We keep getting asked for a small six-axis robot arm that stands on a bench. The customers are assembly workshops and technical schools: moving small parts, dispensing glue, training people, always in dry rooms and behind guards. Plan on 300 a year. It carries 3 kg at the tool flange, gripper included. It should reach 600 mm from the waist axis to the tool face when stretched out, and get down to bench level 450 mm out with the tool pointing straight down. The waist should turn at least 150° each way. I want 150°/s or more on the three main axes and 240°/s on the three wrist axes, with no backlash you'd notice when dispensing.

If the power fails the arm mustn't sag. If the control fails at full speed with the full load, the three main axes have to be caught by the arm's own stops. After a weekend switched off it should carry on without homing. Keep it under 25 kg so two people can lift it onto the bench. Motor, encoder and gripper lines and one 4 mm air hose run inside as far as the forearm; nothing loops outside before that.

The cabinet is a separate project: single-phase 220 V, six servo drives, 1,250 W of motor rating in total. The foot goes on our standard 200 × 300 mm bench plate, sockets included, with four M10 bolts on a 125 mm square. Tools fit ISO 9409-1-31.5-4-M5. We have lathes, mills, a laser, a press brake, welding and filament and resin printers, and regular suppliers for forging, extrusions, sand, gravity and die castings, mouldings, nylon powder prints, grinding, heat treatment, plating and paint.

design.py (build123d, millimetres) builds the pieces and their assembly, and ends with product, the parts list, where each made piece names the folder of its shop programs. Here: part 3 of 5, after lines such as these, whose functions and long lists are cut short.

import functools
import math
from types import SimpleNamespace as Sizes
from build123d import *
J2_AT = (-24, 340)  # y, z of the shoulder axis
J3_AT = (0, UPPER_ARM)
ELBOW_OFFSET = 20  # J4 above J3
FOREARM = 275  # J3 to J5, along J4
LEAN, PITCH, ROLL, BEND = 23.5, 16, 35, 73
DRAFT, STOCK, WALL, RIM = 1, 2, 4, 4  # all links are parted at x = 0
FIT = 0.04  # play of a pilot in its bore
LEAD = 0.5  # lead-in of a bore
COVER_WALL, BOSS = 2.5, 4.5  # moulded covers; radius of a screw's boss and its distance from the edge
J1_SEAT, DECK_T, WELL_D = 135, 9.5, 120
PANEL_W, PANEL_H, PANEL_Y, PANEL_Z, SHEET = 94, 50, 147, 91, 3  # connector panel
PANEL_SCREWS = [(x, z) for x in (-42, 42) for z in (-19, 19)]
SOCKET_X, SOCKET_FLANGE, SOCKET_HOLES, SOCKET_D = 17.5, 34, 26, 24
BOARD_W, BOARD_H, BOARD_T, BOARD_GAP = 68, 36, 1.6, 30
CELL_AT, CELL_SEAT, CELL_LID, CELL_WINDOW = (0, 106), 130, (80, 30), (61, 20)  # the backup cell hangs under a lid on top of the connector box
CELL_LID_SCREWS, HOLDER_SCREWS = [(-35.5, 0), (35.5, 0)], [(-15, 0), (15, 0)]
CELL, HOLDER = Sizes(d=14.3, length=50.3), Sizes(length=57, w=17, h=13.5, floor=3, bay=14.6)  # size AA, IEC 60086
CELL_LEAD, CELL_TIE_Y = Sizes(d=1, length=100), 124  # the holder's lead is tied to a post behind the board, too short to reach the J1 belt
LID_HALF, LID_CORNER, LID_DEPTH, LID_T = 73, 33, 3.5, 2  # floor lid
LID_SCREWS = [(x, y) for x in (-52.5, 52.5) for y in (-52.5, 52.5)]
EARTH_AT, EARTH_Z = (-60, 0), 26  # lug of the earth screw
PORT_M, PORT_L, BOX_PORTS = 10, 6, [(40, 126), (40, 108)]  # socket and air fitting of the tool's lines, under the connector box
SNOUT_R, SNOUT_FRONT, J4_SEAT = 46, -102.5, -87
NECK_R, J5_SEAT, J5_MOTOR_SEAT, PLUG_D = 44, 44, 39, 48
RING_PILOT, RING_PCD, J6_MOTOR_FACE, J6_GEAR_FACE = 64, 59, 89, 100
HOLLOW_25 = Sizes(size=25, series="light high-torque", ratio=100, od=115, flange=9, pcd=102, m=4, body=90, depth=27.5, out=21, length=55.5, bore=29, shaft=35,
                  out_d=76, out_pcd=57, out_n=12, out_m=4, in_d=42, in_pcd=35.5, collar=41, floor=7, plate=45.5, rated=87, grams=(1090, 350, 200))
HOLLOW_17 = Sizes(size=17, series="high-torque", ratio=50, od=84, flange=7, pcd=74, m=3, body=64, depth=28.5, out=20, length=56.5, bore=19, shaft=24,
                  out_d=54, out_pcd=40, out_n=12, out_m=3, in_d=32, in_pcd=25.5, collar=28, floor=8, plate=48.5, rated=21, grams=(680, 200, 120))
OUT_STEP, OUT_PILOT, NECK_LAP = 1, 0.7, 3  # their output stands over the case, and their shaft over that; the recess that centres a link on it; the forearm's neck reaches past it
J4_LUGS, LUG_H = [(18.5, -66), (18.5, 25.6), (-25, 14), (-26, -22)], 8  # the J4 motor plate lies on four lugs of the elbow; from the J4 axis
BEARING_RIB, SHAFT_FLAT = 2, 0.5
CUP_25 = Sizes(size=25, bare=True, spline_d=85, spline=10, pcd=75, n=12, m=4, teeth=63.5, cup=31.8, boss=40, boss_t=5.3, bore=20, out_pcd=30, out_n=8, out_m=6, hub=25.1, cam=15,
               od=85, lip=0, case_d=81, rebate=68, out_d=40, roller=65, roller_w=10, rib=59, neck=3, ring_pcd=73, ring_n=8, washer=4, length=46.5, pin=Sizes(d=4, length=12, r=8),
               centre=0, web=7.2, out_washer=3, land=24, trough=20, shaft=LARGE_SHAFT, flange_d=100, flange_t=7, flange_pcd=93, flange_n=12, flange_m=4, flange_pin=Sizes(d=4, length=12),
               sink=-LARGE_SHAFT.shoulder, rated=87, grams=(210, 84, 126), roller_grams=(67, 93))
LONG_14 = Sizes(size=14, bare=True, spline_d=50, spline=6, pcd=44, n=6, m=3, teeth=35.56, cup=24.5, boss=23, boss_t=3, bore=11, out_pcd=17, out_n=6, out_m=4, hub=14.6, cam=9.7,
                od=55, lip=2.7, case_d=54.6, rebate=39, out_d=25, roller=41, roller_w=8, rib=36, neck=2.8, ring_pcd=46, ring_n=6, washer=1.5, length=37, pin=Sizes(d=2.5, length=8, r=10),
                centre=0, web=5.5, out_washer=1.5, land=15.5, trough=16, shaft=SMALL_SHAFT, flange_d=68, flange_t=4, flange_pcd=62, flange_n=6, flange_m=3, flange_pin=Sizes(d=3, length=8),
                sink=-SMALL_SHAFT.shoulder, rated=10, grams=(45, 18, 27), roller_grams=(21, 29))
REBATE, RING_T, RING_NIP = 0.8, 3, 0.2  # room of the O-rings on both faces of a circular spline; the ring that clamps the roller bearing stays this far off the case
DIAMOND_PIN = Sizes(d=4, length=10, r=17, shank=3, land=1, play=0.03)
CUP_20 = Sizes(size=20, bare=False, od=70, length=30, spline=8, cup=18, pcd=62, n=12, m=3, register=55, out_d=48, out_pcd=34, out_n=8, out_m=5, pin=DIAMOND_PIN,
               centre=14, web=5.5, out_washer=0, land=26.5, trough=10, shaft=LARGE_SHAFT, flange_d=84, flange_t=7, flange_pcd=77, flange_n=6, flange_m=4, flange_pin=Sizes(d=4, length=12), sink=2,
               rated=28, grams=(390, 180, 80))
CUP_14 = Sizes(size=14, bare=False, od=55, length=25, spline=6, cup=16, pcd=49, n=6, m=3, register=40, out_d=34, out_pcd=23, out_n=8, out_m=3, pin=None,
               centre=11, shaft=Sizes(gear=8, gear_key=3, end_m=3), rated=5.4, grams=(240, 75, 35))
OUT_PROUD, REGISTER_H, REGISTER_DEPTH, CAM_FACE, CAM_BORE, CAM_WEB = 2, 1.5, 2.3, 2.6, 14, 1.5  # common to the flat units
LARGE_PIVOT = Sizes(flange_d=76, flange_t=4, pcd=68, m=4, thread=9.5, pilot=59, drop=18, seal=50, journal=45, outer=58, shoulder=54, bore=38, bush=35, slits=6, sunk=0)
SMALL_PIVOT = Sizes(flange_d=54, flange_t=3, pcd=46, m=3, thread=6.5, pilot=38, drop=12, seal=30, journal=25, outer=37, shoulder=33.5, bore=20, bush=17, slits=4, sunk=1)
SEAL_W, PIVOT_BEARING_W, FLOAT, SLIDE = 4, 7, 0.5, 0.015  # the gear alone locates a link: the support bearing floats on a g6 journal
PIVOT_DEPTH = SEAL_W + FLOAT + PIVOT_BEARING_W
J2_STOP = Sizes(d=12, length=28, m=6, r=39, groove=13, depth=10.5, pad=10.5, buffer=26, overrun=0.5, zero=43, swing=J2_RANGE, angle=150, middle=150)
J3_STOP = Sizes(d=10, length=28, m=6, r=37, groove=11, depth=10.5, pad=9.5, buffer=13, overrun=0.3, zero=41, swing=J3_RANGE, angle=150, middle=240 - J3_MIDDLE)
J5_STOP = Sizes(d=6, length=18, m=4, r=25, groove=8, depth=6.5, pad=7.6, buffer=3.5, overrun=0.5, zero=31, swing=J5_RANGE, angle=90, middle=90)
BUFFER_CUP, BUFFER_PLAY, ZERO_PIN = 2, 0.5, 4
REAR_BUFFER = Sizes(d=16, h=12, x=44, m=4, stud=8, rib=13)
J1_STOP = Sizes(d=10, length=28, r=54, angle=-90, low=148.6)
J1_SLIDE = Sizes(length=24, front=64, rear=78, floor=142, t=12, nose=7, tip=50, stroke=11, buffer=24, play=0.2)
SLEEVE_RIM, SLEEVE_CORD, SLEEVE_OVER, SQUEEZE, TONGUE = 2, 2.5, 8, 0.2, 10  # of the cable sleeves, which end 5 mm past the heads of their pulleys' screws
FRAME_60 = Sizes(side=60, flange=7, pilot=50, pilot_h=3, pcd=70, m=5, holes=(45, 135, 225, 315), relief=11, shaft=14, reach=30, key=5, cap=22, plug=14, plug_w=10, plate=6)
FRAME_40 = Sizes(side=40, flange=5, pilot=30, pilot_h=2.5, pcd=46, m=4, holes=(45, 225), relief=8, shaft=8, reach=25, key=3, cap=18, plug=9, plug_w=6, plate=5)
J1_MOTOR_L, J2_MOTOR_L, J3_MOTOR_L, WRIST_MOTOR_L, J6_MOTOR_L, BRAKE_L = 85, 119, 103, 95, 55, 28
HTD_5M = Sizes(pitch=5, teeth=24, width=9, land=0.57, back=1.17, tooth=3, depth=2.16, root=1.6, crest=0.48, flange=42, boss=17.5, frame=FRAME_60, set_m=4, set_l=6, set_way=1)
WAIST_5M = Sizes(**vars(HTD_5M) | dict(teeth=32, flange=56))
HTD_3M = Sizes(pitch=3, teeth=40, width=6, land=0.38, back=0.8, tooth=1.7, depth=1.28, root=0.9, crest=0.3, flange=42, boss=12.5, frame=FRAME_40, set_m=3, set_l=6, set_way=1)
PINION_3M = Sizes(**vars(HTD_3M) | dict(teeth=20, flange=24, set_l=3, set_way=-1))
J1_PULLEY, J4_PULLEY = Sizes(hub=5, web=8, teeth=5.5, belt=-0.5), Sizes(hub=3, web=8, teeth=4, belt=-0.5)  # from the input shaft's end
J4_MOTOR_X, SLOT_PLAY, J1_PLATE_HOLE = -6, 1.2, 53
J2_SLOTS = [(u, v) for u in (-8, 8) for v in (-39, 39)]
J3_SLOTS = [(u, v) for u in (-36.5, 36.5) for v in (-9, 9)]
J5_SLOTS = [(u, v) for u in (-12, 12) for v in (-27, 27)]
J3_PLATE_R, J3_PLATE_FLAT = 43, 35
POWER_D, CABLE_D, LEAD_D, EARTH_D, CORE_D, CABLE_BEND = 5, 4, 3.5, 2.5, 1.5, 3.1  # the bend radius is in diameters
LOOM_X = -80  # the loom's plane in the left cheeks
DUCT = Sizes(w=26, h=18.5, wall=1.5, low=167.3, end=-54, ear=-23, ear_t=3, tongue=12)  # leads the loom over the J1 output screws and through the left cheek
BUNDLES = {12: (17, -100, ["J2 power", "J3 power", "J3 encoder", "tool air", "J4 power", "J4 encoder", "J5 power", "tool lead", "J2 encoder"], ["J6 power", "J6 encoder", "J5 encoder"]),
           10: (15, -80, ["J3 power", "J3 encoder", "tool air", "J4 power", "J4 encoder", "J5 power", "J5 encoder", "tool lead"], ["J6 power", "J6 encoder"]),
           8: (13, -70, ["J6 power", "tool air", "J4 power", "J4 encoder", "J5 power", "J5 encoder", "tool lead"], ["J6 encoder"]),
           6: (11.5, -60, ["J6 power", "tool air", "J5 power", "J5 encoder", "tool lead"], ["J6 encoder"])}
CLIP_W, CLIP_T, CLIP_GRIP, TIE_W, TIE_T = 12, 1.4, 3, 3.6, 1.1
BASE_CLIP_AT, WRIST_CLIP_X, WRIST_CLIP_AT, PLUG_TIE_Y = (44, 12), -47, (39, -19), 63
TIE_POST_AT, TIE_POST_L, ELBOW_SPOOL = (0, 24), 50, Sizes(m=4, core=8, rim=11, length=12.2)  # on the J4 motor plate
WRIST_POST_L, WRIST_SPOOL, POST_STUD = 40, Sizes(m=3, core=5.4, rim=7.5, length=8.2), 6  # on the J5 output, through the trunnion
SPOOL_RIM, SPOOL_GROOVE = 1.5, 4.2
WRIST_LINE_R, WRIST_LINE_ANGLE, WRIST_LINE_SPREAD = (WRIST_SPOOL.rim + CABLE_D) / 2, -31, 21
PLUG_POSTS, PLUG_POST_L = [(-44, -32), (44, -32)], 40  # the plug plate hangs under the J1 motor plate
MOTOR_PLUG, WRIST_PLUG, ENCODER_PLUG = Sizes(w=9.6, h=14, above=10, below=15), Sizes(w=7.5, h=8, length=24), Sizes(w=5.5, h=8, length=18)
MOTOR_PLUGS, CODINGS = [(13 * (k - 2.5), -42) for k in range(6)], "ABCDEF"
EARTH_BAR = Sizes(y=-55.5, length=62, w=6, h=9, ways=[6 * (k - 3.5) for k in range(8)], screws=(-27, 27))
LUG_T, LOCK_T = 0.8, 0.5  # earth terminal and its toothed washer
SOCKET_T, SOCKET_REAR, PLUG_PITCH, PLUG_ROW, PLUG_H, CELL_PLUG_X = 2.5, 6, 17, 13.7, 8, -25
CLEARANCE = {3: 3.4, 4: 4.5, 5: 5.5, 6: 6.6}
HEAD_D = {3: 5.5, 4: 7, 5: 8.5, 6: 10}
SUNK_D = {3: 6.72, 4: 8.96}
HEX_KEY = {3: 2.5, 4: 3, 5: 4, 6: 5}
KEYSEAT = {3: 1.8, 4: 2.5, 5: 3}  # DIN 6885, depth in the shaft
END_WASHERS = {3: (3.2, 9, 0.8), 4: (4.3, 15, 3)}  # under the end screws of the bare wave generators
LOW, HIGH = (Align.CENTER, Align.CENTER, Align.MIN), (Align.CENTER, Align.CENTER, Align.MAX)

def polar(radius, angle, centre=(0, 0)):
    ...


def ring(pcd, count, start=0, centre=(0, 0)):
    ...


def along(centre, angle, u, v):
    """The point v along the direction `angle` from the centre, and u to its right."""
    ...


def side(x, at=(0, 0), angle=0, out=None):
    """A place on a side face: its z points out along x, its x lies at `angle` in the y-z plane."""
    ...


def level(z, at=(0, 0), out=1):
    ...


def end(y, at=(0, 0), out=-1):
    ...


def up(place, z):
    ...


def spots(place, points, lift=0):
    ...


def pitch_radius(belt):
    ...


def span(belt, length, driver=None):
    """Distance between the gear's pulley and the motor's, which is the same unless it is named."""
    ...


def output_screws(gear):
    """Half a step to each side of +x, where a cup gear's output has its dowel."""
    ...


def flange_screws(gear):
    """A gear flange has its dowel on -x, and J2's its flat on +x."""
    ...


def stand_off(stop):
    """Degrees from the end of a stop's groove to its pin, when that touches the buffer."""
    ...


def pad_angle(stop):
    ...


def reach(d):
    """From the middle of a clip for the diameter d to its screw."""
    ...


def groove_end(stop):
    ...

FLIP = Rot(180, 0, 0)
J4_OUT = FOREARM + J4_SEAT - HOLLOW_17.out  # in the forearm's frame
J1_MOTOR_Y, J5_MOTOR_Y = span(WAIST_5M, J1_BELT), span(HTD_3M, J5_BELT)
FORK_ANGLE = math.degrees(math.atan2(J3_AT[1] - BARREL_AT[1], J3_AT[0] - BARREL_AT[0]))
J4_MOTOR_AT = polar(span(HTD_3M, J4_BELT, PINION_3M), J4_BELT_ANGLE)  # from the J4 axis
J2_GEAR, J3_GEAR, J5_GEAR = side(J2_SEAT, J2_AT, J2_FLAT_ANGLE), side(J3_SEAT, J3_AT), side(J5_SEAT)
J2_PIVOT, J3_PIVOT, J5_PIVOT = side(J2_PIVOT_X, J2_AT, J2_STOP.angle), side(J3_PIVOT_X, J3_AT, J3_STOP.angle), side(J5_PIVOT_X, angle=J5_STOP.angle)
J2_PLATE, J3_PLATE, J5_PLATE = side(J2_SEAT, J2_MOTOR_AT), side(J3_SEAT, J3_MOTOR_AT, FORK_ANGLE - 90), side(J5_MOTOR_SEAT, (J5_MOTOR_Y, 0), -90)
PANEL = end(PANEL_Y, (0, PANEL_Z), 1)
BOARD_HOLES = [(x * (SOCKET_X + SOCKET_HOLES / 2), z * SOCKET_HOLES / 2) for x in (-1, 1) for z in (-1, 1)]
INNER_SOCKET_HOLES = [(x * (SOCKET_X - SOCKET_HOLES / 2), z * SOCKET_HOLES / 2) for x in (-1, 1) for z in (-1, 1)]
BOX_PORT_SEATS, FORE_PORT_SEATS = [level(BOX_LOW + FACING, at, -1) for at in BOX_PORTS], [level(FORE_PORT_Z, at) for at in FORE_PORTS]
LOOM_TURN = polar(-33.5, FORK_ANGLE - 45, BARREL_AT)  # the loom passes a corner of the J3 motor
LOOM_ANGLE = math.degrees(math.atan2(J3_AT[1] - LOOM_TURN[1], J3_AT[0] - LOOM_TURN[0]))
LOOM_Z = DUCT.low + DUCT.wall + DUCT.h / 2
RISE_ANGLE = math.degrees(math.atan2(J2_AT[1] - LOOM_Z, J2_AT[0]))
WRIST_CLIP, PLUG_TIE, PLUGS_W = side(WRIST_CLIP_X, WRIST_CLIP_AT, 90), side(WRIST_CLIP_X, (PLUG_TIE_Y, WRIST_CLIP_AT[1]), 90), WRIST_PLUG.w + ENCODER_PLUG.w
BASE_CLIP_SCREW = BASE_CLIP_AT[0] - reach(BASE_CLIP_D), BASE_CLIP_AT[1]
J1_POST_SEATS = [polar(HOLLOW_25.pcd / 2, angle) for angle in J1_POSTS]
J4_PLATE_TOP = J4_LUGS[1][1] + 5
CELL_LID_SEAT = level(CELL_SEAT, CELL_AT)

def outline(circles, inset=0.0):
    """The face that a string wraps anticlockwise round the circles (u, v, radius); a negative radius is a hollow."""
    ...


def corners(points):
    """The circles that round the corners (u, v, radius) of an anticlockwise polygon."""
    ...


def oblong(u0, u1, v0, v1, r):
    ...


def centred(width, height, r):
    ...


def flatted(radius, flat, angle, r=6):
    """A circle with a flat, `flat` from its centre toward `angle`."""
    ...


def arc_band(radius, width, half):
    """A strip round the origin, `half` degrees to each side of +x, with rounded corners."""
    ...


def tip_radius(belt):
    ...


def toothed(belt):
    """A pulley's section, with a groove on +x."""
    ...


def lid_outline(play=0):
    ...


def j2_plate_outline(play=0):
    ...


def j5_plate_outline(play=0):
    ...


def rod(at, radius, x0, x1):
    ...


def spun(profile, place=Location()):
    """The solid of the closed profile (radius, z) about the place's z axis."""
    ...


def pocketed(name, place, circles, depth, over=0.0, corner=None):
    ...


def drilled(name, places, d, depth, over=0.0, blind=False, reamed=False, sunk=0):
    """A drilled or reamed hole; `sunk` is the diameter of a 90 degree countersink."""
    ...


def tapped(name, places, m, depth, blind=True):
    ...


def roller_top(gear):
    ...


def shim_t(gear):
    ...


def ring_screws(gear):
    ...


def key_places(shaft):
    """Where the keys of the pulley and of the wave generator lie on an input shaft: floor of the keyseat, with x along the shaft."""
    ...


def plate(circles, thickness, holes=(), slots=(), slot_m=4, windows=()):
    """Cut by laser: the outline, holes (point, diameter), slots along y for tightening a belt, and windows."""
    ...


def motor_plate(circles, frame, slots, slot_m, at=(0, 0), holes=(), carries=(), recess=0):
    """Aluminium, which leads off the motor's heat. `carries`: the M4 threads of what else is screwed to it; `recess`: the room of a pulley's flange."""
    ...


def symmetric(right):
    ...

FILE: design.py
@functools.cache
def make_j1_motor_plate():
    (u, v), half, ((x0, y0), _, _, (x1, y1)) = PLUG_POSTS[1], FRAME_60.side / 2 + 0.5, J1_POST_SEATS
    right = [(u + 6, v - 6, 5.5), (x1 + 6.5, y1 + 6, 6), (38, 2, -8), (38, y0 - 14, -8), (x0 + 5.5, y0 - 6, 5), (x0 + 5.5, y0 + 7, 5), (half, y0 + 10, -3), (half, J1_MOTOR_Y + half, 4)]
    return motor_plate(symmetric(right), FRAME_60, J1_POST_SEATS, 4, (0, J1_MOTOR_Y), [((0, 0), J1_PLATE_HOLE)], [*PLUG_POSTS, BASE_CLIP_SCREW], WAIST_5M.flange + 2)


@functools.cache
def make_j2_motor_plate():
    return motor_plate(j2_plate_outline(), FRAME_60, J2_SLOTS, 4)


@functools.cache
def make_j3_motor_plate():
    (u, v), corner = J3_SLOTS[-1], motor_holes(FRAME_60)[0]
    ear = J3_PLATE_R - math.hypot(u, v)
    right = [(corner[0], -corner[1], 6.5), (u, -v, ear), (u, v, ear), (*corner, 6.5)]
    return motor_plate(right + [(-x, -y, r) for x, y, r in right], FRAME_60, J3_SLOTS, 4)


@functools.cache
def make_j4_motor_plate():
    """Open toward the J3 gear, which it passes on its way in; the jack screw bears on its top edge."""
    (x, y), ((u, low), (_, high), _, _), ear = J4_MOTOR_AT, J4_LUGS, 5.1
    hook = [(x - 21, y - 20.5, 5), (u + ear, low - ear, 4.5), (u + ear, low + ear, 4.5), (x + 21, low + ear, -2), (x + 21, -18, 2), (-18, -18, -17), (-18, 17.5, -17),
            (u + ear, high - ear + 0.4, 4.5), (u + ear, J4_PLATE_TOP, 4.5), (-19, J4_PLATE_TOP, 8), (-30.5, 19, 6), (-30.5, -27, 4), (x - 21, -31, -4)]
    return motor_plate(corners(hook), FRAME_40, J4_LUGS, 3, J4_MOTOR_AT, carries=[TIE_POST_AT])


@functools.cache
def make_j5_motor_plate():
    return motor_plate(j5_plate_outline(), FRAME_40, J5_SLOTS, 3)


@functools.cache
def make_floor_lid():
    with BuildPart() as lid:
        plate(lid_outline(), LID_T)
        drilled("screws", spots(level(LID_T), LID_SCREWS), CLEARANCE[3], LID_T, sunk=SUNK_D[3])
    return lid.part


@functools.cache
def make_plug_plate():
    """Holds the six motors' plugs and the earth bar over the floor lid."""
    (u, v), w, h = PLUG_POSTS[1], MOTOR_PLUG.w / 2 + 0.15, MOTOR_PLUG.h / 2 + 0.15
    right = [(EARTH_BAR.length / 2, EARTH_BAR.y - 5.5, 4), (u + 6, v - 7, 6), (u + 6, v + 6, 5)]
    with BuildPart() as bracket:
        plate(symmetric(right), SHEET, [(at, CLEARANCE[4]) for at in PLUG_POSTS], windows=[oblong(x - w, x + w, y - h, y + h, 0.5) for x, y in MOTOR_PLUGS])
        tapped("earth bar screws", [level(SHEET, (x, EARTH_BAR.y)) for x in EARTH_BAR.screws], 3, SHEET, blind=False)
    return bracket.part


@functools.cache
def make_cell_lid():
    with BuildPart() as lid:
        plate(centred(*CELL_LID, 4), SHEET, [(at, CLEARANCE[3]) for at in CELL_LID_SCREWS])
        tapped("holder screws", spots(level(SHEET), HOLDER_SCREWS), 3, SHEET, blind=False)
    return lid.part


def bearing_ring(gear):
    """Clamps the roller bearing's outer ring into its case."""
    with BuildPart() as clamp:
        plate([(0, 0, gear.case_d / 2)], RING_T, [((0, 0), gear.rib)])
        drilled("screws", spots(level(RING_T), ring_screws(gear)), CLEARANCE[3], RING_T, sunk=SUNK_D[3])
    return clamp.part


def cup_washer(gear):
    """Spreads the screws' load over the cup's boss."""
    thin = gear.washer < 2
    with BuildPart() as washer:
        plate([(0, 0, gear.boss / 2 + 0.5)], gear.washer, [((0, 0), gear.bore - 1), *((at, CLEARANCE[gear.out_m]) for at in output_screws(gear) if thin)])
        if not thin:
            drilled("screws", spots(level(gear.washer), output_screws(gear)), CLEARANCE[gear.out_m], gear.washer)
    return washer.part


def output_washer(gear):
    """Let into a link's cast web, over which it spreads the load of the output screws; the small hole clears the dowel, the middle one the wrist post."""
    holes = [((0, 0), 8), ((gear.pin.r, 0), gear.pin.d + 0.4), *((at, CLEARANCE[gear.out_m]) for at in output_screws(gear))]
    with BuildPart() as washer:
        plate([(0, 0, (gear.out_pcd + HEAD_D[gear.out_m] + 0.8) / 2)], gear.out_washer, holes)
    return washer.part


@functools.cache
def make_j2_bearing_ring():
    return bearing_ring(CUP_25)


@functools.cache
def make_j5_bearing_ring():
    return bearing_ring(LONG_14)


@functools.cache
def make_j2_cup_washer():
    return cup_washer(CUP_25)


@functools.cache
def make_j5_cup_washer():
    return cup_washer(LONG_14)


@functools.cache
def make_j2_output_washer():
    return output_washer(CUP_25)


@functools.cache
def make_j5_output_washer():
    return output_washer(LONG_14)


@functools.cache
def make_j1_stop_slide():
    """Its nose reaches over the gear's screws, under the shoulder, which keeps the slide down."""
    slide, half, nose = J1_SLIDE, J1_SLIDE.length / 2, J1_SLIDE.nose / 2
    front, rear, root = slide.front + slide.play / 2, slide.rear - slide.play / 2, J1_STOP.r + 2.5
    with BuildPart() as block:
        plate(symmetric([(nose, slide.tip, 1.5), (nose, root, -6), (half, root + half - nose, 2), (half, rear, 1.5)]), slide.t)
        pocketed("under the nose", level(0, out=-1), oblong(-half - 8, half + 8, -front, 5.5 - slide.tip, 5.2), J1_STOP.low - slide.floor)
    return block.part


@functools.cache
def make_j1_buffer():
    """Polyurethane rubber, 95 Shore A; it bulges out of its open pocket."""
    with BuildPart() as pad:
        w = (J1_SLIDE.rear - J1_SLIDE.front) / 2 - J1_SLIDE.play
        plate(corners([(0, -w, 0.5), (J1_SLIDE.buffer, -w, 3.2), (J1_SLIDE.buffer, w, 3.2), (0, w, 0.5)]), J1_SLIDE.t)
    return pad.part


def buffer(stop):
    """Polyurethane rubber, 60 Shore D. It lies against the groove's end and cups the pin; it bulges into the room beside and above it."""
    with BuildPart() as pad:
        plate(arc_band(stop.r, stop.pad, pad_angle(stop) / 2), stop.depth - BUFFER_PLAY, [(polar(stop.r, pad_angle(stop) / 2 - stand_off(stop)), stop.d)])
    return pad.part


@functools.cache
def make_j2_buffer():
    return buffer(J2_STOP)


@functools.cache
def make_j3_buffer():
    return buffer(J3_STOP)


@functools.cache
def make_j5_buffer():
    return buffer(J5_STOP)


@functools.cache
def make_connector_panel():
    holes = [((x, 0), SOCKET_D + 0.5) for x in (-SOCKET_X, SOCKET_X)] + [(at, CLEARANCE[3]) for at in PANEL_SCREWS + BOARD_HOLES]
    with BuildPart() as panel:
        plate(oblong(-PANEL_W / 2, PANEL_W / 2, -PANEL_H / 2, PANEL_H / 2, 5), SHEET, holes)
        tapped("socket screws", spots(level(SHEET), INNER_SOCKET_HOLES), 3, SHEET, blind=False)
    return panel.part


@functools.cache
def make_encoder_board():
    """Passes the six encoder lines to the signal socket and keeps their turn counters alive from a lithium cell."""
    with BuildPart() as board:
        with BuildSketch():
            RectangleRounded(BOARD_W, BOARD_H, 2)
            with Locations(BOARD_HOLES):
                Circle(1.6, mode=Mode.SUBTRACT)
        extrude(amount=BOARD_T)
    return board.part


# ---------------------------------------------------------------- bought pieces
def hex_socket(top, key, depth):
    extrude(Plane.XY.offset(top) * Face(Wire.make_polygon(ring(key / math.cos(math.pi / 6), 6))), amount=depth, dir=(0, 0, -1), mode=Mode.SUBTRACT)


def shank(m, length):
    return [(0, -length), (m / 2 - 0.1 * m, -length), (m / 2, 0.1 * m - length)]


@functools.cache
def make_screw(m, length):
    """ISO 4762."""
    r = HEAD_D[m] / 2
    with BuildPart() as screw:
        add(spun([*shank(m, length), (m / 2, 0), (r, 0), (r, 0.9 * m), (0.9 * r, m), (0, m)]))
        hex_socket(m, HEX_KEY[m], 0.55 * m)
    return screw.part


@functools.cache
def make_sunk_screw(m, length):
    """ISO 10642."""
    with BuildPart() as screw:
        add(spun([*shank(m, length), (m / 2, (m - SUNK_D[m]) / 2), (SUNK_D[m] / 2, 0), (0, 0)]))
        hex_socket(0, (m + 1) / 2, 0.4 * m)
    return screw.part


@functools.cache
def make_set_screw(m, length):
    """ISO 4026."""
    with BuildPart() as screw:
        add(spun([*shank(m, length), (m / 2, 0), (0, 0)]))
        hex_socket(0, m / 2, 0.6 * m)
    return screw.part


@functools.cache
def make_dowel(d, length):
    """ISO 2338, and the hardened ISO 8734."""
    with BuildPart() as pin:
        Cylinder(d / 2, length, align=LOW)
        chamfer(pin.edges().filter_by(GeomType.CIRCLE), d / 10)
    return pin.part


@functools.cache
def make_diamond_pin():
    """A locating pin with a shoulder; its head keeps two lands, across x, and is relieved along x."""
    pin = DIAMOND_PIN
    r, half = (pin.d - pin.play) / 2, pin.length / 2
    land, flank = math.sqrt(r ** 2 - (pin.land / 2) ** 2), pin.shank / 2 + 0.1
    with BuildPart() as locator:
        add(spun([*shank(pin.shank, 0), (pin.shank / 2, half), (r, half), (r, pin.length - LEAD), (r - LEAD, pin.length), (0, pin.length)]))
        with BuildSketch(Plane.XY.offset(half)):
            with PolarLocations(0, 2):
                Polygon((flank, 0), (pin.land / 2, -land), (pin.land / 2, -pin.d), (pin.d, -pin.d), (pin.d, pin.d), (pin.land / 2, pin.d), (pin.land / 2, land), align=None)
        extrude(amount=half, mode=Mode.SUBTRACT)
    return locator.part

@functools.cache
def make_pull_dowel(d, length, m):
    """ISO 8735; the thread is in its top end."""
    with BuildPart() as pin:
        add(make_dowel(d, length))
        with Locations((0, 0, length)):
            Hole(m / 2, 1.5 * m)
    return pin.part


@functools.cache
def make_washer(bore, outside, t):
    """ISO 7093."""
    with BuildPart() as washer:
        Cylinder(outside / 2, t, align=LOW)
        Hole(bore / 2)
    return washer.part


@functools.cache
def make_rear_buffer():
    with BuildPart() as bumper:
        Cylinder(REAR_BUFFER.d / 2, REAR_BUFFER.h, align=LOW)
        fillet(bumper.edges().sort_by(Axis.Z)[-1], 1)
        Cylinder(REAR_BUFFER.m / 2, REAR_BUFFER.stud, align=HIGH)
    return bumper.part


@functools.cache
def make_cell():
    """Along z, plus end up."""
    with BuildPart() as cell:
        Cylinder(CELL.d / 2, CELL.length - 1.2, align=LOW)
        chamfer(cell.edges().filter_by(GeomType.CIRCLE), 0.45)
        Cylinder(2.55, CELL.length, align=LOW)
    return cell.part


@functools.cache
def make_cell_holder():
    """Its sprung sides reach past the cell's middle; the contacts are drawn as two studs"""
    seat = HOLDER.floor + HOLDER.bay / 2
    with BuildPart() as holder:
        Box(HOLDER.length, HOLDER.w, HOLDER.h, align=LOW)
        add(rod((0, seat), HOLDER.bay / 2, -CELL.length / 2 - 1.5, CELL.length / 2 + 1.5), mode=Mode.SUBTRACT)
        add([rod((0, seat), 2.5, *sorted((way * CELL.length / 2, way * HOLDER.length / 2))) for way in (-1, 1)])
        with Locations([(*at, HOLDER.floor) for at in HOLDER_SCREWS]):
            CounterSinkHole(CLEARANCE[3] / 2, SUNK_D[3] / 2, HOLDER.floor, 90)
            Cylinder(SUNK_D[3] / 2, 2, align=LOW, mode=Mode.SUBTRACT)
    return holder.part


@functools.cache
def make_key(width, length):
    """DIN 6885 A."""
    with BuildPart() as key:
        with BuildSketch():
            SlotOverall(length, width)
        extrude(amount=width)
    return key.part


@functools.cache
def make_standoff(m, length, stud):
    """A hexagon post; its stud points down, and one without a stud is tapped at both ends."""
    with BuildPart() as post:
        with BuildSketch():
            RegularPolygon(HEAD_D[m] / 2, 6, major_radius=False)
        extrude(amount=length)
        with Locations((0, 0, length)):
            Cylinder(m / 2, 8, align=HIGH, mode=Mode.SUBTRACT)
        if stud:
            Cylinder(m / 2, stud, align=HIGH)
        else:
            Cylinder(m / 2, 8, align=LOW, mode=Mode.SUBTRACT)
    return post.part


@functools.cache
def make_bearing_ring(bore, outside, width, outer, share=0.32):
    """The row of balls or rollers is drawn as a ridge on the inner ring, which runs in the outer ring's groove"""
    race = (bore + share * (outside - bore)) / 2
    row = [(race, 0.25 * width), (race + 0.7, 0.4 * width), (race + 0.7, 0.6 * width), (race, 0.75 * width)]
    with BuildPart() as part:
        if outer:
            add(spun([(race + 0.22, 0), (outside / 2 - 0.3, 0), (outside / 2, 0.3), (outside / 2, width - 0.3), (outside / 2 - 0.3, width), (race + 0.22, width),
                      *((r + 0.22, z) for r, z in reversed(row))]))
        else:
            add(spun([(bore / 2, 0), (race, 0), *row, (race, width), (bore / 2, width)]))
    return part.part


@functools.cache
def make_seal(shaft, outside, width=SEAL_W):
    """Its air side lies on z = 0."""
    section = [(0.35, 0), (0.93, 0), (1, 0.1), (1, 1), (0.75, 1), (0.75, 0.3), (0.45, 0.3), (0.45, 0.9), (0.25, 0.95), (0, 0.75), (0, 0.68), (0.25, 0.3)]
    with BuildPart() as seal:
        add(spun([((shaft + u * (outside - shaft)) / 2, v * width) for u, v in section]))
    return seal.part


@functools.cache
def make_o_ring(bore, cord=1):
    with BuildPart() as o_ring:
        Torus((bore + cord) / 2, cord / 2)
    return o_ring.part


@functools.cache
def make_gear_cap(d):
    with BuildPart() as cap:
        add(spun([(0, 0), (d / 2, 0), (d / 2, 2.7), (d / 2 - 0.3, 3), (d / 2 - 1.5, 3), (d / 2 - 1.5, 1.2), (0, 1.2)]))
    return cap.part


@functools.cache
def make_clip(d):
    r, bend, upper, tail = (d + CLIP_T) / 2, 1 + CLIP_T / 2, 1.5 * CLIP_T + 0.2, reach(d) + CLIP_W / 2
    fall = math.degrees(math.asin((r + CLIP_T / 2 - upper - bend) / (r + bend)))
    knee = polar(r + bend, fall)[0]
    with BuildPart() as clip:
        with BuildLine(Plane.XZ) as path:
            Line((tail, CLIP_T / 2), (0, CLIP_T / 2))
            CenterArc((0, r + CLIP_T / 2), r, -90, -270 - fall)
            CenterArc((knee, upper + bend), bend, 180 - fall, 90 + fall)
            Line((knee, upper), (tail, upper))
        with BuildSketch(Plane((tail, 0, CLIP_T / 2), x_dir=(0, 1, 0), z_dir=(-1, 0, 0))):
            Rectangle(CLIP_W, CLIP_T)
        sweep(path=path.line)
        with Locations((reach(d), 0)):
            Cylinder(2.15, 10, mode=Mode.SUBTRACT)
        fillet(clip.edges().filter_by(Axis.Z).group_by(Axis.X)[-1], 0.4 * CLIP_W)
    return clip.part


def cable_tie(loop, head):
    with BuildPart() as tie:
        with BuildSketch():
            add(outline(loop, -TIE_T))
            with Locations((-head - 2.5, 0)):
                Rectangle(4.2, 6)
            add(outline(loop), mode=Mode.SUBTRACT)
        extrude(amount=TIE_W / 2, both=True)
    return tie.part


@functools.cache
def make_cable_tie():
    """Drawn round the tongue of the J4 sleeve and the six lines that lie in it."""
    r = (HOLLOW_17.bore - 1) / 2
    first, last, tongue = flatted(r, 0, 0, 0.1)
    return cable_tie([first, (0, 0, BUNDLES[6][0] / 2), last, tongue], r)


@functools.cache
def make_duct_tie():
    """Drawn round the duct's tongue and all twelve lines."""
    low = DUCT.h / 2 + DUCT.wall
    return cable_tie([(0.1 - low, DUCT.tongue / 2 - 0.1, 0.15), (0.1 - low, 0.1 - DUCT.tongue / 2, 0.15), (0, 0, BUNDLES[12][0] / 2)], low)


def spool_tie(spool, across):
    """Drawn into a spool's groove, and round the lines on its +x side."""
    return cable_tie([(0, 0, spool.core / 2), ((spool.rim + across) / 2, 0, across / 2)], spool.core / 2)


@functools.cache
def make_wrist_tie():
    """Drawn into the wrist spool's groove, and round the two J6 lines beside it."""
    return cable_tie([(0, 0, WRIST_SPOOL.core / 2), *((*polar(WRIST_LINE_R, way * WRIST_LINE_SPREAD), CABLE_D / 2 - 0.3) for way in (-1, 1))], WRIST_SPOOL.core / 2)


@functools.cache
def make_cell_tie():
    """Drawn round a post of the board, and the cell's lead on its upper flat."""
    corner = HEAD_D[3] / math.sqrt(3)
    return cable_tie([(0, 0, corner), ((HEAD_D[3] + CELL_LEAD.d) / 2, 0, CELL_LEAD.d / 2)], corner)


@functools.cache
def make_plug_tie():
    """A tie with a screw eye, drawn round both wrist plugs."""
    eye = reach(PLUGS_W)
    with BuildPart() as tie:
        with BuildSketch(Plane.XZ), Locations((0, TIE_T + WRIST_PLUG.h / 2)):
            RectangleRounded(PLUGS_W + 2 * TIE_T, WRIST_PLUG.h + 2 * TIE_T, TIE_T)
            Rectangle(PLUGS_W, WRIST_PLUG.h, mode=Mode.SUBTRACT)
        extrude(amount=TIE_W / 2, both=True)
        with BuildSketch():
            add(outline([(PLUGS_W / 2 + 3.2, 0, 3), (eye, 0, 4.5)]))
            with Locations((eye, 0)):
                Circle(2.15, mode=Mode.SUBTRACT)
        extrude(amount=CLIP_GRIP)
    return tie.part


@functools.cache
def make_motor_plug(coding):
    """Both halves, mated. The upper half has a rim that lies on the plug plate, z = 0, and two sprung barbs under it; the lower has a coding groove in a place of its own."""
    half = MOTOR_PLUG.h / 2
    with BuildPart() as plug:
        with BuildSketch(Plane.XY.offset(-MOTOR_PLUG.below)):
            RectangleRounded(MOTOR_PLUG.w, MOTOR_PLUG.h, 0.8)
        extrude(amount=MOTOR_PLUG.below + MOTOR_PLUG.above)
        Box(MOTOR_PLUG.w, MOTOR_PLUG.h + 3, 1.5, align=LOW)
        with BuildSketch(Plane.YZ):
            Polygon((-half - 0.65, -SHEET - 0.1), (-half, -SHEET - 3), (half, -SHEET - 3), (half + 0.65, -SHEET - 0.1), align=None)
        extrude(amount=2.5, both=True)
        with Locations((MOTOR_PLUG.w / 2, 2 * (CODINGS.index(coding) - 2.5), -MOTOR_PLUG.below)):
            Box(2, 1.2, 8, align=LOW, mode=Mode.SUBTRACT)
    return plug.part


def wrist_plug(size):
    """Both halves, mated, along y."""
    with BuildPart() as plug:
        Box(size.w, size.length, size.h)
        chamfer(plug.edges().filter_by(Axis.Y, reverse=True), 0.8)
    return plug.part


@functools.cache
def make_earth_bar():
    with BuildPart() as bar:
        Box(EARTH_BAR.length, EARTH_BAR.w, EARTH_BAR.h, align=LOW)
        with Locations([(x, 0, EARTH_BAR.h) for x in EARTH_BAR.ways]):
            Hole(1.5, EARTH_BAR.h - 2)
        with Locations([(x, 0, EARTH_BAR.h) for x in EARTH_BAR.screws]):
            Hole(CLEARANCE[3] / 2)
    return bar.part


@functools.cache
def make_port(barrel, bore):
    """A socket or a push-in fitting that is screwed into a wall."""
    with BuildPart() as port:
        with BuildSketch():
            RegularPolygon(6, 6, major_radius=False)
        extrude(amount=4)
        add(spun([(0, -PORT_L), (PORT_M / 2 - LEAD, -PORT_L), (PORT_M / 2, LEAD - PORT_L), (PORT_M / 2, 0), (barrel / 2, 4), (barrel / 2, 10.5), (barrel / 2 - LEAD, 11), (0, 11)]))
        with Locations((0, 0, 11)):
            Hole(bore / 2, 7 if bore > CABLE_D else 11 + PORT_L)
    return port.part


@functools.cache
def make_blanking_plug():
    r = PLUG_D / 2
    with BuildPart() as plug:
        add(spun([(0, 0), (r - 2, 0), (r - 2, -WALL - 2.5), (r - 0.5, -WALL - 2.5), (r + 0.6, -WALL - 0.6), (r, -WALL - 0.3), (r, 0), (r + 2.5, 0), (r + 2, 1.5), (0, 1.5)]))
    return plug.part


@functools.cache
def make_ring_terminal():
    with BuildPart() as terminal:
        with BuildSketch():
            add(outline([(0, 0, 4), (8, 0, 2)]))
            Circle(2.15, mode=Mode.SUBTRACT)
        extrude(amount=LUG_T)
        add(rod((0, 2.2), 2.1, 7, 14))
        add(rod((0, 2.2), 1.3, 7, 14), mode=Mode.SUBTRACT)
    return terminal.part


@functools.cache
def make_toothed_washer():
    """DIN 6797 A 4.3, pressed flat."""
    with BuildPart() as washer:
        with BuildSketch():
            Circle(4)
            Circle(2.15, mode=Mode.SUBTRACT)
            with PolarLocations(4, 8):
                Rectangle(1.8, 1.2, mode=Mode.SUBTRACT)
        extrude(amount=LOCK_T)
    return washer.part


@functools.cache
def make_socket(*contacts):
    """The contacts stand in rings of so many, from the outside in; the first, for earth or screen, is longer and meets first."""
    r = SOCKET_D / 2
    with BuildPart() as socket:
        with BuildSketch():
            RectangleRounded(SOCKET_FLANGE, SOCKET_FLANGE, 3)
            with GridLocations(SOCKET_HOLES, SOCKET_HOLES, 2, 2):
                Circle(CLEARANCE[3] / 2, mode=Mode.SUBTRACT)
        extrude(amount=SOCKET_T)
        add(spun([(0, -SHEET - SOCKET_REAR), (r, -SHEET - SOCKET_REAR), (r, 6), (r + 1.5, 7), (r + 1.5, 14), (r + 1, 14.5), (r - 1.5, 14.5), (r - 1.5, 5), (0, 5)]))
        with Locations(spots(level(5), [at for pcd, count in zip((16.5, 10, 3.6), contacts) for at in ring(pcd, count)])):
            Cylinder(0.6, 6, align=LOW)
        with Locations((16.5 / 2, 0, 5)):
            Cylinder(0.6, 8, align=LOW)
        with Locations((0, r - 1.5, 5)):  # key
            Box(2.4, 2, 9, align=LOW)
    return socket.part


def motor_holes(frame):
    return [polar(frame.pcd / 2, a) for a in frame.holes]


def motor_case(frame, length, brake):
    """The flange's face lies on z = 0; the power and encoder sockets are beside the encoder cap, toward +y."""
    body = length - frame.cap
    with BuildPart() as case:
        with BuildSketch():
            RectangleRounded(frame.side, frame.side, frame.side / 11)
        extrude(amount=-body)
        with Locations((0, 0, -frame.flange)), GridLocations(frame.side, frame.side, 2, 2):
            Box(2 * frame.relief, 2 * frame.relief, length, align=HIGH, mode=Mode.SUBTRACT)
        for z in [frame.flange + 5, body - 5] + [body - BRAKE_L] * brake:  # joints of the end shields and the brake
            with BuildSketch(Plane.XY.offset(-z)):
                Rectangle(frame.side + 2, frame.side + 2)
                Rectangle(frame.side - 1, frame.side - 1, mode=Mode.SUBTRACT)
            extrude(amount=0.6, mode=Mode.SUBTRACT)
        Cylinder(frame.pilot / 2, frame.pilot_h, align=LOW)
        with Locations((0, 0, -body)):
            Cylinder(0.39 * frame.side, frame.cap, align=HIGH)
            with Locations([(u * frame.plug, frame.side / 2) for u in (-1, 1)]):
                Box(frame.plug_w, frame.side / 4, frame.cap - 1, align=(Align.CENTER, Align.MAX, Align.MAX))
        with Locations(motor_holes(frame)):
            Cylinder(CLEARANCE[frame.m] / 2, frame.flange, align=HIGH, mode=Mode.SUBTRACT)
        with Locations((0, 0, frame.pilot_h)):
            Cylinder(frame.shaft / 2 + 0.05, frame.side * 0.7, align=HIGH, mode=Mode.SUBTRACT)
    return case.part


def key_top(d, width):
    return d / 2 - KEYSEAT[width] + width


def motor_shaft(frame):
    with BuildPart() as shaft:
        add(spun([(0, -frame.side * 0.6), (frame.shaft / 2, -frame.side * 0.6), (frame.shaft / 2, frame.reach - LEAD), (frame.shaft / 2 - LEAD, frame.reach), (0, frame.reach)]))
        with BuildSketch(Plane.YZ.offset(key_top(frame.shaft, frame.key))):
            with Locations((0, frame.reach / 2 + 2)):
                SlotOverall(frame.reach - 8, frame.key, rotation=90)
        extrude(amount=-frame.key)
        with Locations((0, 0, frame.reach)):
            Cylinder(frame.key / 2, 2 * frame.key, align=HIGH, mode=Mode.SUBTRACT)
    return shaft.part


def keyed_bore(d, width, z0, z1):
    with Locations((0, 0, z0)):
        Cylinder(d / 2, z1 - z0, align=LOW, mode=Mode.SUBTRACT)
        Box(key_top(d, width) + 0.2, width, z1 - z0, align=(Align.MIN, Align.CENTER, Align.MIN), mode=Mode.SUBTRACT)


def set_screw_seat(belt):
    """A set screw bears on the key; in a small pulley, on the shaft opposite the key."""
    return key_top(belt.frame.shaft, belt.frame.key) if belt.set_way > 0 else belt.frame.shaft / 2


def pulley(belt, flanged=True):
    """With a keyway toward +x; the belt's middle lies on z = 0. Only a motor's pulley has flanges, so that the belt slides onto the other."""
    r, half, frame = tip_radius(belt), belt.width / 2 + 0.5, belt.frame
    with BuildPart() as wheel:
        with BuildSketch():
            add(outline(toothed(belt)))
        extrude(amount=half + 1, both=True)
        if flanged:
            with Locations((0, 0, half + 0.5), (0, 0, -half - 0.5)):
                Cylinder(belt.flange / 2, 1)
        with Locations((0, 0, -half - 1.5)):
            Cylinder(belt.boss / 2, 1)
        keyed_bore(frame.shaft, frame.key, -half - 2, half + 1)
        add(rod((0, 0), belt.set_m / 2, *sorted((0, belt.set_way * (r + 1)))), mode=Mode.SUBTRACT)
    return wheel.part


def timing_belt(belt, length, driver=None):
    """Round the gear's pulley at the origin and the motor's on +x, with a tooth on -x."""
    big, small, run = pitch_radius(belt), pitch_radius(driver or belt), span(belt, length, driver)
    wrap = math.acos((big - small) / run)  # half of the angle in which it lies on the motor's pulley
    leave, straight = big * (math.pi - wrap), run * math.sin(wrap)

    def point(s, h):
        way, s = (1, s) if s < length / 2 else (-1, length - s)
        if s < leave:
            u, v = polar(big + h, 180 - math.degrees(s / big))
        elif s < leave + straight:
            u, v = along((0, 0), math.degrees(wrap), s - leave, big + h)
        else:
            u, v = polar(small + h, math.degrees(wrap - (s - leave - straight) / small), (run, 0))
        return u, way * v

    half, inside = belt.tooth / 2, []
    for s in range(0, length, belt.pitch):
        inside.append(Edge.make_three_point_arc(point(s - half, -belt.land), point(s, 0.15 - belt.land - belt.depth), point(s + half, -belt.land)))
        inside.append(Edge.make_line(point(s + half, -belt.land), point(s + belt.pitch - half, -belt.land)))
    with BuildPart() as loop:
        extrude(Face(outline([(0, 0, big + belt.back), (run, 0, small + belt.back)]).outer_wire(), [Wire(inside)]), amount=belt.width / 2, dir=(0, 0, 1), both=True)
    return loop.part


def hollow_case(unit):
    """The flange seats on z = 0; the output looks up, the input down."""
    r, top = unit.body / 2, unit.out - OUT_STEP
    with BuildPart() as case:
        add(spun([(unit.shaft / 2 + 0.3, -unit.depth), (r - 0.8, -unit.depth), (r, 0.8 - unit.depth), (r, 0), (unit.od / 2, 0), (unit.od / 2, unit.flange), (r, unit.flange), (r, top - 0.8), (r - 0.8, top),
                  (unit.out_d / 2 + 0.3, top), (unit.out_d / 2 + 0.3, 2), (unit.shaft / 2 + 0.3, 2)]))
        with PolarLocations(unit.pcd / 2, 12):
            Cylinder(CLEARANCE[unit.m] / 2, unit.flange, align=LOW, mode=Mode.SUBTRACT)
    return case.part


def hollow_output(unit):
    with BuildPart() as disc:
        add(spun([(unit.shaft / 2 + 0.3, 2.3), (unit.out_d / 2, 2.3), (unit.out_d / 2, unit.out - 0.1), (unit.out_d / 2 - 0.1, unit.out), (unit.shaft / 2 + 0.3, unit.out)]))
        with Locations(spots(level(unit.out), output_screws(unit))):
            Cylinder(unit.out_m / 2, 1.5 * unit.out_m, align=HIGH, mode=Mode.SUBTRACT)
    return disc.part


def hollow_tail(unit):
    return unit.out + OUT_STEP - unit.length


def hollow_input(unit):
    low, step, top = hollow_tail(unit), -unit.depth - 0.4, unit.out + OUT_STEP
    with BuildPart() as shaft:
        add(spun([(unit.bore / 2, low), (unit.in_d / 2, low), (unit.in_d / 2, step), (unit.shaft / 2, step), (unit.shaft / 2, top), (unit.bore / 2, top)]))
        with Locations(spots(level(low), ring(unit.in_pcd, 6))):
            Cylinder(1.5, 4.5, align=LOW, mode=Mode.SUBTRACT)
    return shaft.part


def circular_spline(gear):
    """Of a bare set; its input face lies on z = 0. The fine teeth are drawn as smooth faces"""
    with BuildPart() as spline:
        Cylinder(gear.spline_d / 2, gear.spline, align=HIGH)
        chamfer(spline.edges().filter_by(GeomType.CIRCLE), 0.3)
        Hole(0.501 * gear.teeth)
        with PolarLocations(gear.pcd / 2, gear.n):
            Hole(CLEARANCE[gear.m] / 2)
    return spline.part


def flexspline(gear):
    r, t, low, boss = 0.4965 * gear.teeth, 0.012 * gear.teeth, -gear.cup, gear.boss / 2
    with BuildPart() as cup:
        add(spun([(gear.bore / 2, low), (boss, low), (boss, low + t / 2), (r - 4 * t, low + t / 2), (r - t / 2, low + 4 * t), (r - t / 2, -gear.spline - t), (r, -gear.spline), (r, 0), (r - 1.5 * t, 0),
                  (r - 1.5 * t, low + 4.5 * t), (r - 4.5 * t, low + 1.5 * t), (boss, low + 1.5 * t), (boss, low + gear.boss_t), (gear.bore / 2, low + gear.boss_t)]))
        with Locations(output_screws(gear)):
            Hole(CLEARANCE[gear.out_m] / 2)
    return cup.part


def roller_shim(gear):
    """The link's boss clamps the roller bearing's inner ring through it. It is picked at assembly, 0.01 to 0.02 thicker than the gap that it fills"""
    with BuildPart() as shim:
        Cylinder(gear.land, shim_t(gear), align=LOW)
        Hole((gear.out_d + FIT) / 2)
    return shim.part


def cam_set_screws(gear):
    """The mouths of the two threads in the hub of a wave generator without a key; the first looks at the shaft's flat."""
    return [Rot(0, 0, turn) * side(gear.hub / 2, (0, (0.3 - gear.spline - gear.cam) / 2)) for turn in (0, 90)] * (not gear.shaft.gear_key)


def bare_wave_generator(gear):
    """Fitted with its hub inside the cup."""
    with BuildPart() as generator:
        Cylinder(0.475 * gear.teeth, gear.spline - 0.3, align=HIGH)
        Cylinder(gear.hub / 2, gear.cam, align=HIGH)
        if gear.shaft.gear_key:
            keyed_bore(gear.shaft.gear, gear.shaft.gear_key, -gear.cam, 0)
        else:
            Hole(gear.shaft.gear / 2)
            with Locations(cam_set_screws(gear)):
                Cylinder(1.5, gear.hub / 2, align=HIGH, mode=Mode.SUBTRACT)
    return generator.part


def cup_case(gear):
    """Circular spline and outer ring of the crossed roller bearing; the input side lies on z = 0, the output looks down."""
    low, cup, out = OUT_PROUD - gear.length, 1.25 * gear.size + 0.3, gear.out_d / 2 + 0.3
    with BuildPart() as case:
        add(spun([(out, low), (gear.od / 2 - LEAD, low), (gear.od / 2, low + LEAD), (gear.od / 2, 0), (gear.register / 2, 0), (gear.register / 2, -REGISTER_DEPTH), (cup, -REGISTER_DEPTH),
                  (cup, -gear.cup - 1.3), (out, -gear.cup - 1.3)]))
        with PolarLocations(gear.pcd / 2, gear.n):
            Cylinder(CLEARANCE[gear.m] / 2, gear.length, align=HIGH, mode=Mode.SUBTRACT)
    return case.part


def cup_output(gear):
    """Flexspline cup on its output flange."""
    cup, out = 1.25 * gear.size, gear.out_d / 2
    with BuildPart() as output:
        add(spun([(gear.centre / 2, -gear.length), (out - 0.3, -gear.length), (out, 0.3 - gear.length), (out, -gear.cup - 1), (cup, -gear.cup - 1), (cup, -CAM_FACE), (cup - 0.8, -CAM_FACE),
                  (cup - 0.8, -gear.cup), (gear.centre / 2, -gear.cup)]))
        with Locations(spots(level(-gear.length), output_screws(gear))):
            Cylinder(gear.out_m / 2, gear.length - gear.cup - 2, align=LOW, mode=Mode.SUBTRACT)
        if gear.pin:
            with Locations((gear.pin.r, 0, -gear.length)):
                Cylinder(gear.pin.d / 2, gear.pin.length / 2, align=LOW, mode=Mode.SUBTRACT)
    return output.part


def wave_generator(gear):
    shaft, cam, low = gear.shaft, 1.25 * gear.size - 0.9, -CAM_BORE - CAM_WEB
    hole, hub = CLEARANCE[shaft.end_m] / 2, shaft.gear / 2 + 4.5
    with BuildPart() as generator:
        add(spun([(hole, low), (hub, low), (hub, -CAM_FACE - gear.spline), (cam, -CAM_FACE - gear.spline), (cam, -CAM_FACE), (hole, -CAM_FACE)]))
        keyed_bore(shaft.gear, shaft.gear_key, -CAM_BORE, 0)
    return generator.part


UPPER = Location((0, *J2_AT), (-LEAN, 0, 0))
ELBOW = Location((UPPER * Pos(0, *J3_AT)).position, (-PITCH, 0, 0))
FORE = ELBOW * Location((0, -FOREARM, ELBOW_OFFSET), (0, -ROLL, 0))
WRIST = FORE * Rot(BEND, 0, 0)
TUBE = WRIST * end(0)
OTHER_PRONG = Location((0, *J3_AT), (FORK_ANGLE, 180, 0)) * Location((0, *J3_AT), (FORK_ANGLE, 0, 0)).inverse()


def hollow_drive(unit, seat, output, wheel, motor_at, motor_turn, slots, phase=0):
    """seat and output: the unit's own frame on the link that holds it and on the link that it turns. phase: how far an odd belt turns the motor's pulley."""
    turn, tail = math.degrees(math.atan2(motor_at[1], motor_at[0])), hollow_tail(unit)
    face = seat * Pos(*motor_at, -unit.plate)
    shaft = seat * Rot(0, 0, turn)
    belt = up(shaft, tail + wheel.belt)
    return Sizes(seat=seat, output=output, shaft=shaft, wheel=up(shaft, tail), belt=belt, driver=belt * Pos(math.hypot(*motor_at), 0) * Rot(0, 0, phase), plate=up(seat, -unit.plate),
                 motor=face * Rot(0, 0, motor_turn), rotor=face * Rot(0, 0, turn + phase), sleeve=up(output, unit.out),
                 sleeve_ring=up(output, unit.out + SLEEVE_CORD * (1 - SQUEEZE) / 2),
                 gear_screws=spots(seat, ring(unit.pcd, 12), unit.flange),
                 output_screws=spots(output, output_screws(unit), unit.out + unit.floor),
                 wheel_screws=[at * FLIP for at in spots(shaft, ring(unit.in_pcd, 6), tail - wheel.web)],
                 plate_screws=[at * FLIP for at in spots(seat, slots, -unit.plate)])


def flat_unit(gear, flange, unit, output, cam):
    """The small parts of a housed flat unit."""
    return dict(o_ring=up(unit, -(REGISTER_H + REGISTER_DEPTH) / 2), cap=up(output, -gear.length), end_screw=up(cam, -CAM_BORE - CAM_WEB) * FLIP,
                gear_screws=[at * FLIP for at in spots(unit, ring(gear.pcd, gear.n), OUT_PROUD - gear.length)])


def bare_set(gear, flange, unit, output, cam):
    """What is built round a bare set."""
    foot, washer, end_washer = roller_top(gear) - gear.roller_w, up(output, gear.boss_t - gear.cup), up(cam, -gear.cam) * FLIP
    clamp, t = up(unit, foot) * FLIP, END_WASHERS[gear.shaft.end_m][2]
    return dict(o_rings=[up(unit, REBATE / 2), up(unit, -gear.spline - REBATE / 2)], roller=up(unit, foot), ring=clamp, ring_screws=spots(clamp, ring_screws(gear), RING_T),
                shim=up(output, foot) * FLIP, washer=washer, out_washer=up(output, -gear.length - gear.web), cup_screws=spots(washer, output_screws(gear), gear.washer), end_washer=end_washer, end_screw=up(end_washer, t),
                set_screws=[up(cam * at, gear.shaft.gear / 2 - SHAFT_FLAT * (k == 0) + 4 - gear.hub / 2) for k, at in enumerate(cam_set_screws(gear))],
                gear_screws=spots(flange, ring(gear.pcd, gear.n), gear.flange_t))


def fork_drive(holder, link, gear, flange, pivot, trunnion_at, stop, belt, plate_at, slots):
    """holder: the frame of the fork; link: that of the link which turns in it."""
    shaft, seat, far, to_motor = gear.shaft, flange.position.X, trunnion_at.position.X, plate_at.position - flange.position
    turn = math.degrees(math.atan2(to_motor.Z, to_motor.Y))
    axis, middle = holder * side(seat, (flange.position.Y, flange.position.Z), turn), shaft.end - belt.width / 2 - 1.5
    flange, trunnion_at, unit, output, cam = holder * flange, holder * trunnion_at, up(holder * flange, -gear.sink), link * side(seat - gear.sink), up(axis, -gear.sink)
    run, groove = math.hypot(to_motor.Y, to_motor.Z), link * side(far + pivot.drop + stop.depth, angle=stop.middle)
    return Sizes(flange=flange, unit=unit, output=output, shaft=axis, cam=cam, belt=up(axis, middle), driver=axis * Pos(run, 0, middle),
                 plate=holder * plate_at, motor=holder * plate_at, rotor=axis * Pos(run, 0, to_motor.X), trunnion=trunnion_at,
                 bearing=up(trunnion_at, -pivot.drop - PIVOT_DEPTH), seal=up(trunnion_at, -pivot.drop) * FLIP,
                 bearings=[up(axis, shaft.first), up(axis, shaft.first + shaft.width + BEARING_RIB)], keys=[axis * at for at, _, _ in key_places(shaft)],
                 input_seal=up(flange, shaft.first - 0.5) * FLIP, stop_pin=trunnion_at * Pos(stop.r, 0, -stop.length),
                 buffers=[face * Rot(0, 0, groove_end(stop) - pad_angle(stop) / 2) for face in (up(groove, stop.depth - BUFFER_PLAY) * FLIP, groove)],
                 output_pin=output * Pos(gear.pin.r, 0, -gear.length - gear.pin.length / 2), flange_pin=flange * Pos(-gear.flange_pcd / 2, 0, -gear.flange_pin.length / 2),
                 trunnion_screws=spots(trunnion_at, ring(pivot.pcd, 6, 30), pivot.flange_t), flange_screws=spots(flange, flange_screws(gear), gear.flange_t),
                 output_screws=[at * FLIP for at in spots(output, output_screws(gear), -gear.length - gear.web)],
                 plate_screws=spots(holder * plate_at, slots, belt.frame.plate), **(bare_set if gear.bare else flat_unit)(gear, flange, unit, output, cam))


def motor_screws(drive, frame):
    return [at * FLIP for at in spots(drive.motor, motor_holes(frame), -frame.flange)]


def set_screw(wheel, belt):
    return wheel * side(belt.set_way * (set_screw_seat(belt) + belt.set_l))


J1 = hollow_drive(HOLLOW_25, level(J1_SEAT), level(J1_SEAT), J1_PULLEY, (0, J1_MOTOR_Y), 180, J1_POST_SEATS)
J2 = fork_drive(Location(), UPPER, CUP_25, J2_GEAR, LARGE_PIVOT, J2_PIVOT, J2_STOP, HTD_5M, J2_PLATE, J2_SLOTS)
J3 = fork_drive(UPPER, ELBOW, CUP_20, J3_GEAR, LARGE_PIVOT, J3_PIVOT, J3_STOP, HTD_5M, J3_PLATE, J3_SLOTS)
J4 = hollow_drive(HOLLOW_17, ELBOW * end(J4_SEAT, (0, ELBOW_OFFSET)), FORE * end(J4_OUT + HOLLOW_17.out), J4_PULLEY, J4_MOTOR_AT, 0, J4_LUGS, 180 / PINION_3M.teeth)

J5 = fork_drive(FORE, WRIST, LONG_14, J5_GEAR, SMALL_PIVOT, J5_PIVOT, J5_STOP, HTD_3M, J5_PLATE, J5_SLOTS)
J6_UNIT = up(TUBE, J6_GEAR_FACE) * FLIP
J6 = Sizes(unit=J6_UNIT, output=J6_UNIT, cam=J6_UNIT, motor=up(TUBE, J6_MOTOR_FACE) * Rot(0, 0, 90), rotor=up(TUBE, J6_MOTOR_FACE), **flat_unit(CUP_14, None, J6_UNIT, J6_UNIT, J6_UNIT))
J1_BUFFERS = [Location((0, (J1_SLIDE.front + J1_SLIDE.rear) / 2, J1_SLIDE.floor), (0, 0, turn)) * Pos(J1_SLIDE.length / 2, 0) for turn in (0, 180)]
HUB_GUARD = up(J2.output, -CUP_25.length - CUP_25.web) * FLIP
BASE_CLIP = J1.plate * Pos(*BASE_CLIP_AT) * Rot(0, 180, 0)
WRIST_PLUGS = spots(PLUG_TIE, [((WRIST_PLUG.w - PLUGS_W) / 2, 0), ((PLUGS_W - ENCODER_PLUG.w) / 2, 0)], TIE_T + WRIST_PLUG.h / 2)
PLUG_PLATE = up(J1.plate, -PLUG_POST_L - SHEET)
TIE_POST = J4.plate * Pos(*TIE_POST_AT) * FLIP
WRIST_POST = up(J5.output, -LONG_14.length) * FLIP
ELBOW_SPOOL_SEAT, WRIST_SPOOL_SEAT = up(TIE_POST, TIE_POST_L), up(WRIST_POST, WRIST_POST_L)
ELBOW_TIE, WRIST_TIE = (up(seat, spool.length - SPOOL_RIM - SPOOL_GROOVE / 2) * Rot(0, 0, turn)
                        for seat, spool, turn in ((ELBOW_SPOOL_SEAT, ELBOW_SPOOL, 180), (WRIST_SPOOL_SEAT, WRIST_SPOOL, BEND - WRIST_LINE_ANGLE)))
DUCT_TIE = side(DUCT.end - SPOOL_GROOVE / 2, (0, LOOM_Z), 90)
CELL_HOLDER = CELL_LID_SEAT * FLIP
CELL_TIE = end(CELL_TIE_Y, (0, PANEL_Z)) * Pos(*BOARD_HOLES[1]) * Rot(0, 0, 90)
PORT_SEATS = [BOX_PORT_SEATS, [FORE * at for at in FORE_PORT_SEATS]]
SOCKETS = spots(PANEL, [(-SOCKET_X, 0), (SOCKET_X, 0)], SHEET)
BOARD = up(PANEL, -BOARD_GAP) * FLIP
EARTH = level(EARTH_Z, EARTH_AT, -1) * Rot(0, 0, 90)
FLOOR_LID = Location((0, 0, LID_DEPTH), (0, 180, 0))


def cover_screws(link, rim, screws):
    return [link * side(way * (rim + COVER_WALL), at) for way in (1, -1) for at in screws]


# ---------------------------------------------------------------- the loom
def on(body, frame, *points):
    return [(body, (frame * Pos(*p)).position) for p in points]


def line_d(line):
    return POWER_D if line.endswith("power") and line != "J6 power" else CABLE_D


def lay(count):
    """Where each line lies in the bundle of so many."""
    across, angle, outside, middle = BUNDLES[count]
    places = dict(zip(middle, ring((len(middle) > 1) * (len(middle) + 1.5), len(middle))))
    for line in outside:
        half = 180 * line_d(line) / sum(map(line_d, outside))
        places[line], angle = polar((across - line_d(line)) / 2, angle + half), angle + 2 * half
    return places


def strand(trunk, places):
    """The corners of the cable that runs beside the trunk; at each corner it lies u across and v along the trunk's first bend."""
    ways = [(b - a).normalized() for (_, a), (_, b) in zip(trunk, trunk[1:])]
    bend = (ways[1] - ways[0] * ways[1].dot(ways[0])).normalized()
    axes, run = [ways[0].cross(bend), bend], []
    for (body, corner), into, onward, (u, v) in zip(trunk, ways[:1] + ways, ways + ways[-1:], places):
        mitre, shift = (into + onward).normalized(), axes[0] * u + axes[1] * v
        run.append((body, corner + shift - into * (shift.dot(mitre) / into.dot(mitre))))
        axes = [axis - mitre * (2 * axis.dot(mitre)) for axis in axes]
    return run


def cable(run, finish, d):
    """Rounds the corners of a run to the cable's bend radius."""
    ways, radius = [(b - a).normalized() for (_, a), (_, b) in zip(run, run[1:])], CABLE_BEND * d
    through = [(*run[0], ways[0])]
    for (body, corner), into, onward in zip(run[1:], ways, ways[1:]):
        half = math.radians(into.get_angle(onward)) / 2
        if half > 0.01:
            reach, apex = radius * math.tan(half), corner + (onward - into).normalized() * radius * (1 / math.cos(half) - 1)
            through += [(body, corner - into * reach, into), *[(body, apex, (into + onward).normalized())] * (half > 0.3), (body, corner + onward * reach, onward)]
    through.append((*run[-1], ways[-1]))
    return {"d": d, "finish": finish, "through": [[body, list(at), list(way)] for body, at, way in through]}


def in_base(*points):
    return on("base", Location(), *points)


def rear(body, drive, frame, length, u, clear):
    """The way into a motor's socket from behind."""
    return on(body, drive.motor, *((u * frame.plug, 0.41 * frame.side, 1 - length - z) for z in (clear, 0)))


def top(body, drive, frame, length, u, clear):
    """The way into a motor's socket from its side."""
    return on(body, drive.motor, *((u * frame.plug, frame.side / 2 + y, frame.cap / 2 - length) for y in (clear, 0)))


def arm_runs():
    """Each line from under the J1 sleeve to its end; each leaves the loom only after the grip of its own link. In the elbow the loom makes a whole loop, and is tied at its top."""
    tie_x, tie_z = TIE_POST_AT[0] - (ELBOW_SPOOL.rim + BUNDLES[8][0]) / 2, TIE_POST_AT[1] + ELBOW_OFFSET
    legs = {12: [*in_base((0, 0, 80)), *on("shoulder", Location(), (0, 0, LOOM_Z), (LOOM_X, 0, LOOM_Z))],
            10: [*on("shoulder", Location(), (LOOM_X, *polar(-75, RISE_ANGLE, J2_AT)), (LOOM_X, *J2_AT)),
                 *on("upper arm", UPPER, (-13.4, 0, 0), (-11.7, *(0.45 * v for v in LOOM_TURN)), (-30, *LOOM_TURN), (LOOM_X, *LOOM_TURN), (LOOM_X, *polar(-60, LOOM_ANGLE, J3_AT)))],
            8: [*on("upper arm", UPPER, (LOOM_X, *J3_AT)), *on("elbow", ELBOW, (tie_x, 0, 0), (tie_x, 0, tie_z), (tie_x, 39.5, tie_z))],
            6: [*on("elbow", ELBOW, (4, 39, 6), (0, -20, ELBOW_OFFSET)), *on("forearm", FORE, (0, 131, 0), (-50, 130, -23), (-50, 95, -24))]}
    trunk, lays = [corner for leg in legs.values() for corner in leg], [lay(count) for count, leg in legs.items() for _ in leg]

    def in_prong(*points):
        return on("upper arm", UPPER, *((x, *along(J3_AT, FORK_ANGLE, u, v)) for x, u, v in points))

    # line: corners of the trunk that it follows, and its way on from there
    ends = {line: (17, on("forearm", port, (0, 0, -PORT_L - 14), (0, 0, -PORT_L))) for line, port in zip(("tool lead", "tool air"), PORT_SEATS[1])}
    turns = {"power": in_prong((LOOM_X, -3, -40), (LOOM_X, 30, -42)), "encoder": in_prong((LOOM_X + 3, -3, -45), (LOOM_X + 5, 23, -47), (-66, 23, -82))}
    for line, u, d, plug, size in zip(("power", "encoder"), (1, -1), (POWER_D, CABLE_D), WRIST_PLUGS, (WRIST_PLUG, ENCODER_PLUG)):
        ends |= {f"J2 {line}": (3, rear("shoulder", J2, FRAME_60, J2_MOTOR_L, -u, 17)),
                 f"J3 {line}": (10, turns[line] + rear("upper arm", J3, FRAME_60, J3_MOTOR_L, u, 36 if u > 0 else 22)),
                 f"J4 {line}": (14, top("elbow", J4, FRAME_40, WRIST_MOTOR_L, -u, 4 * d)), f"J5 {line}": (17, top("forearm", J5, FRAME_40, WRIST_MOTOR_L, u, 3.3 * d)),
                 f"J6 {line}": (19, on("forearm", FORE * plug, (0, size.length / 2 + 6, 0), (0, size.length / 2, 0)))}
    return {line: strand(trunk, [places[line] for places in lays[:count]]) + way for line, (count, way) in ends.items()}
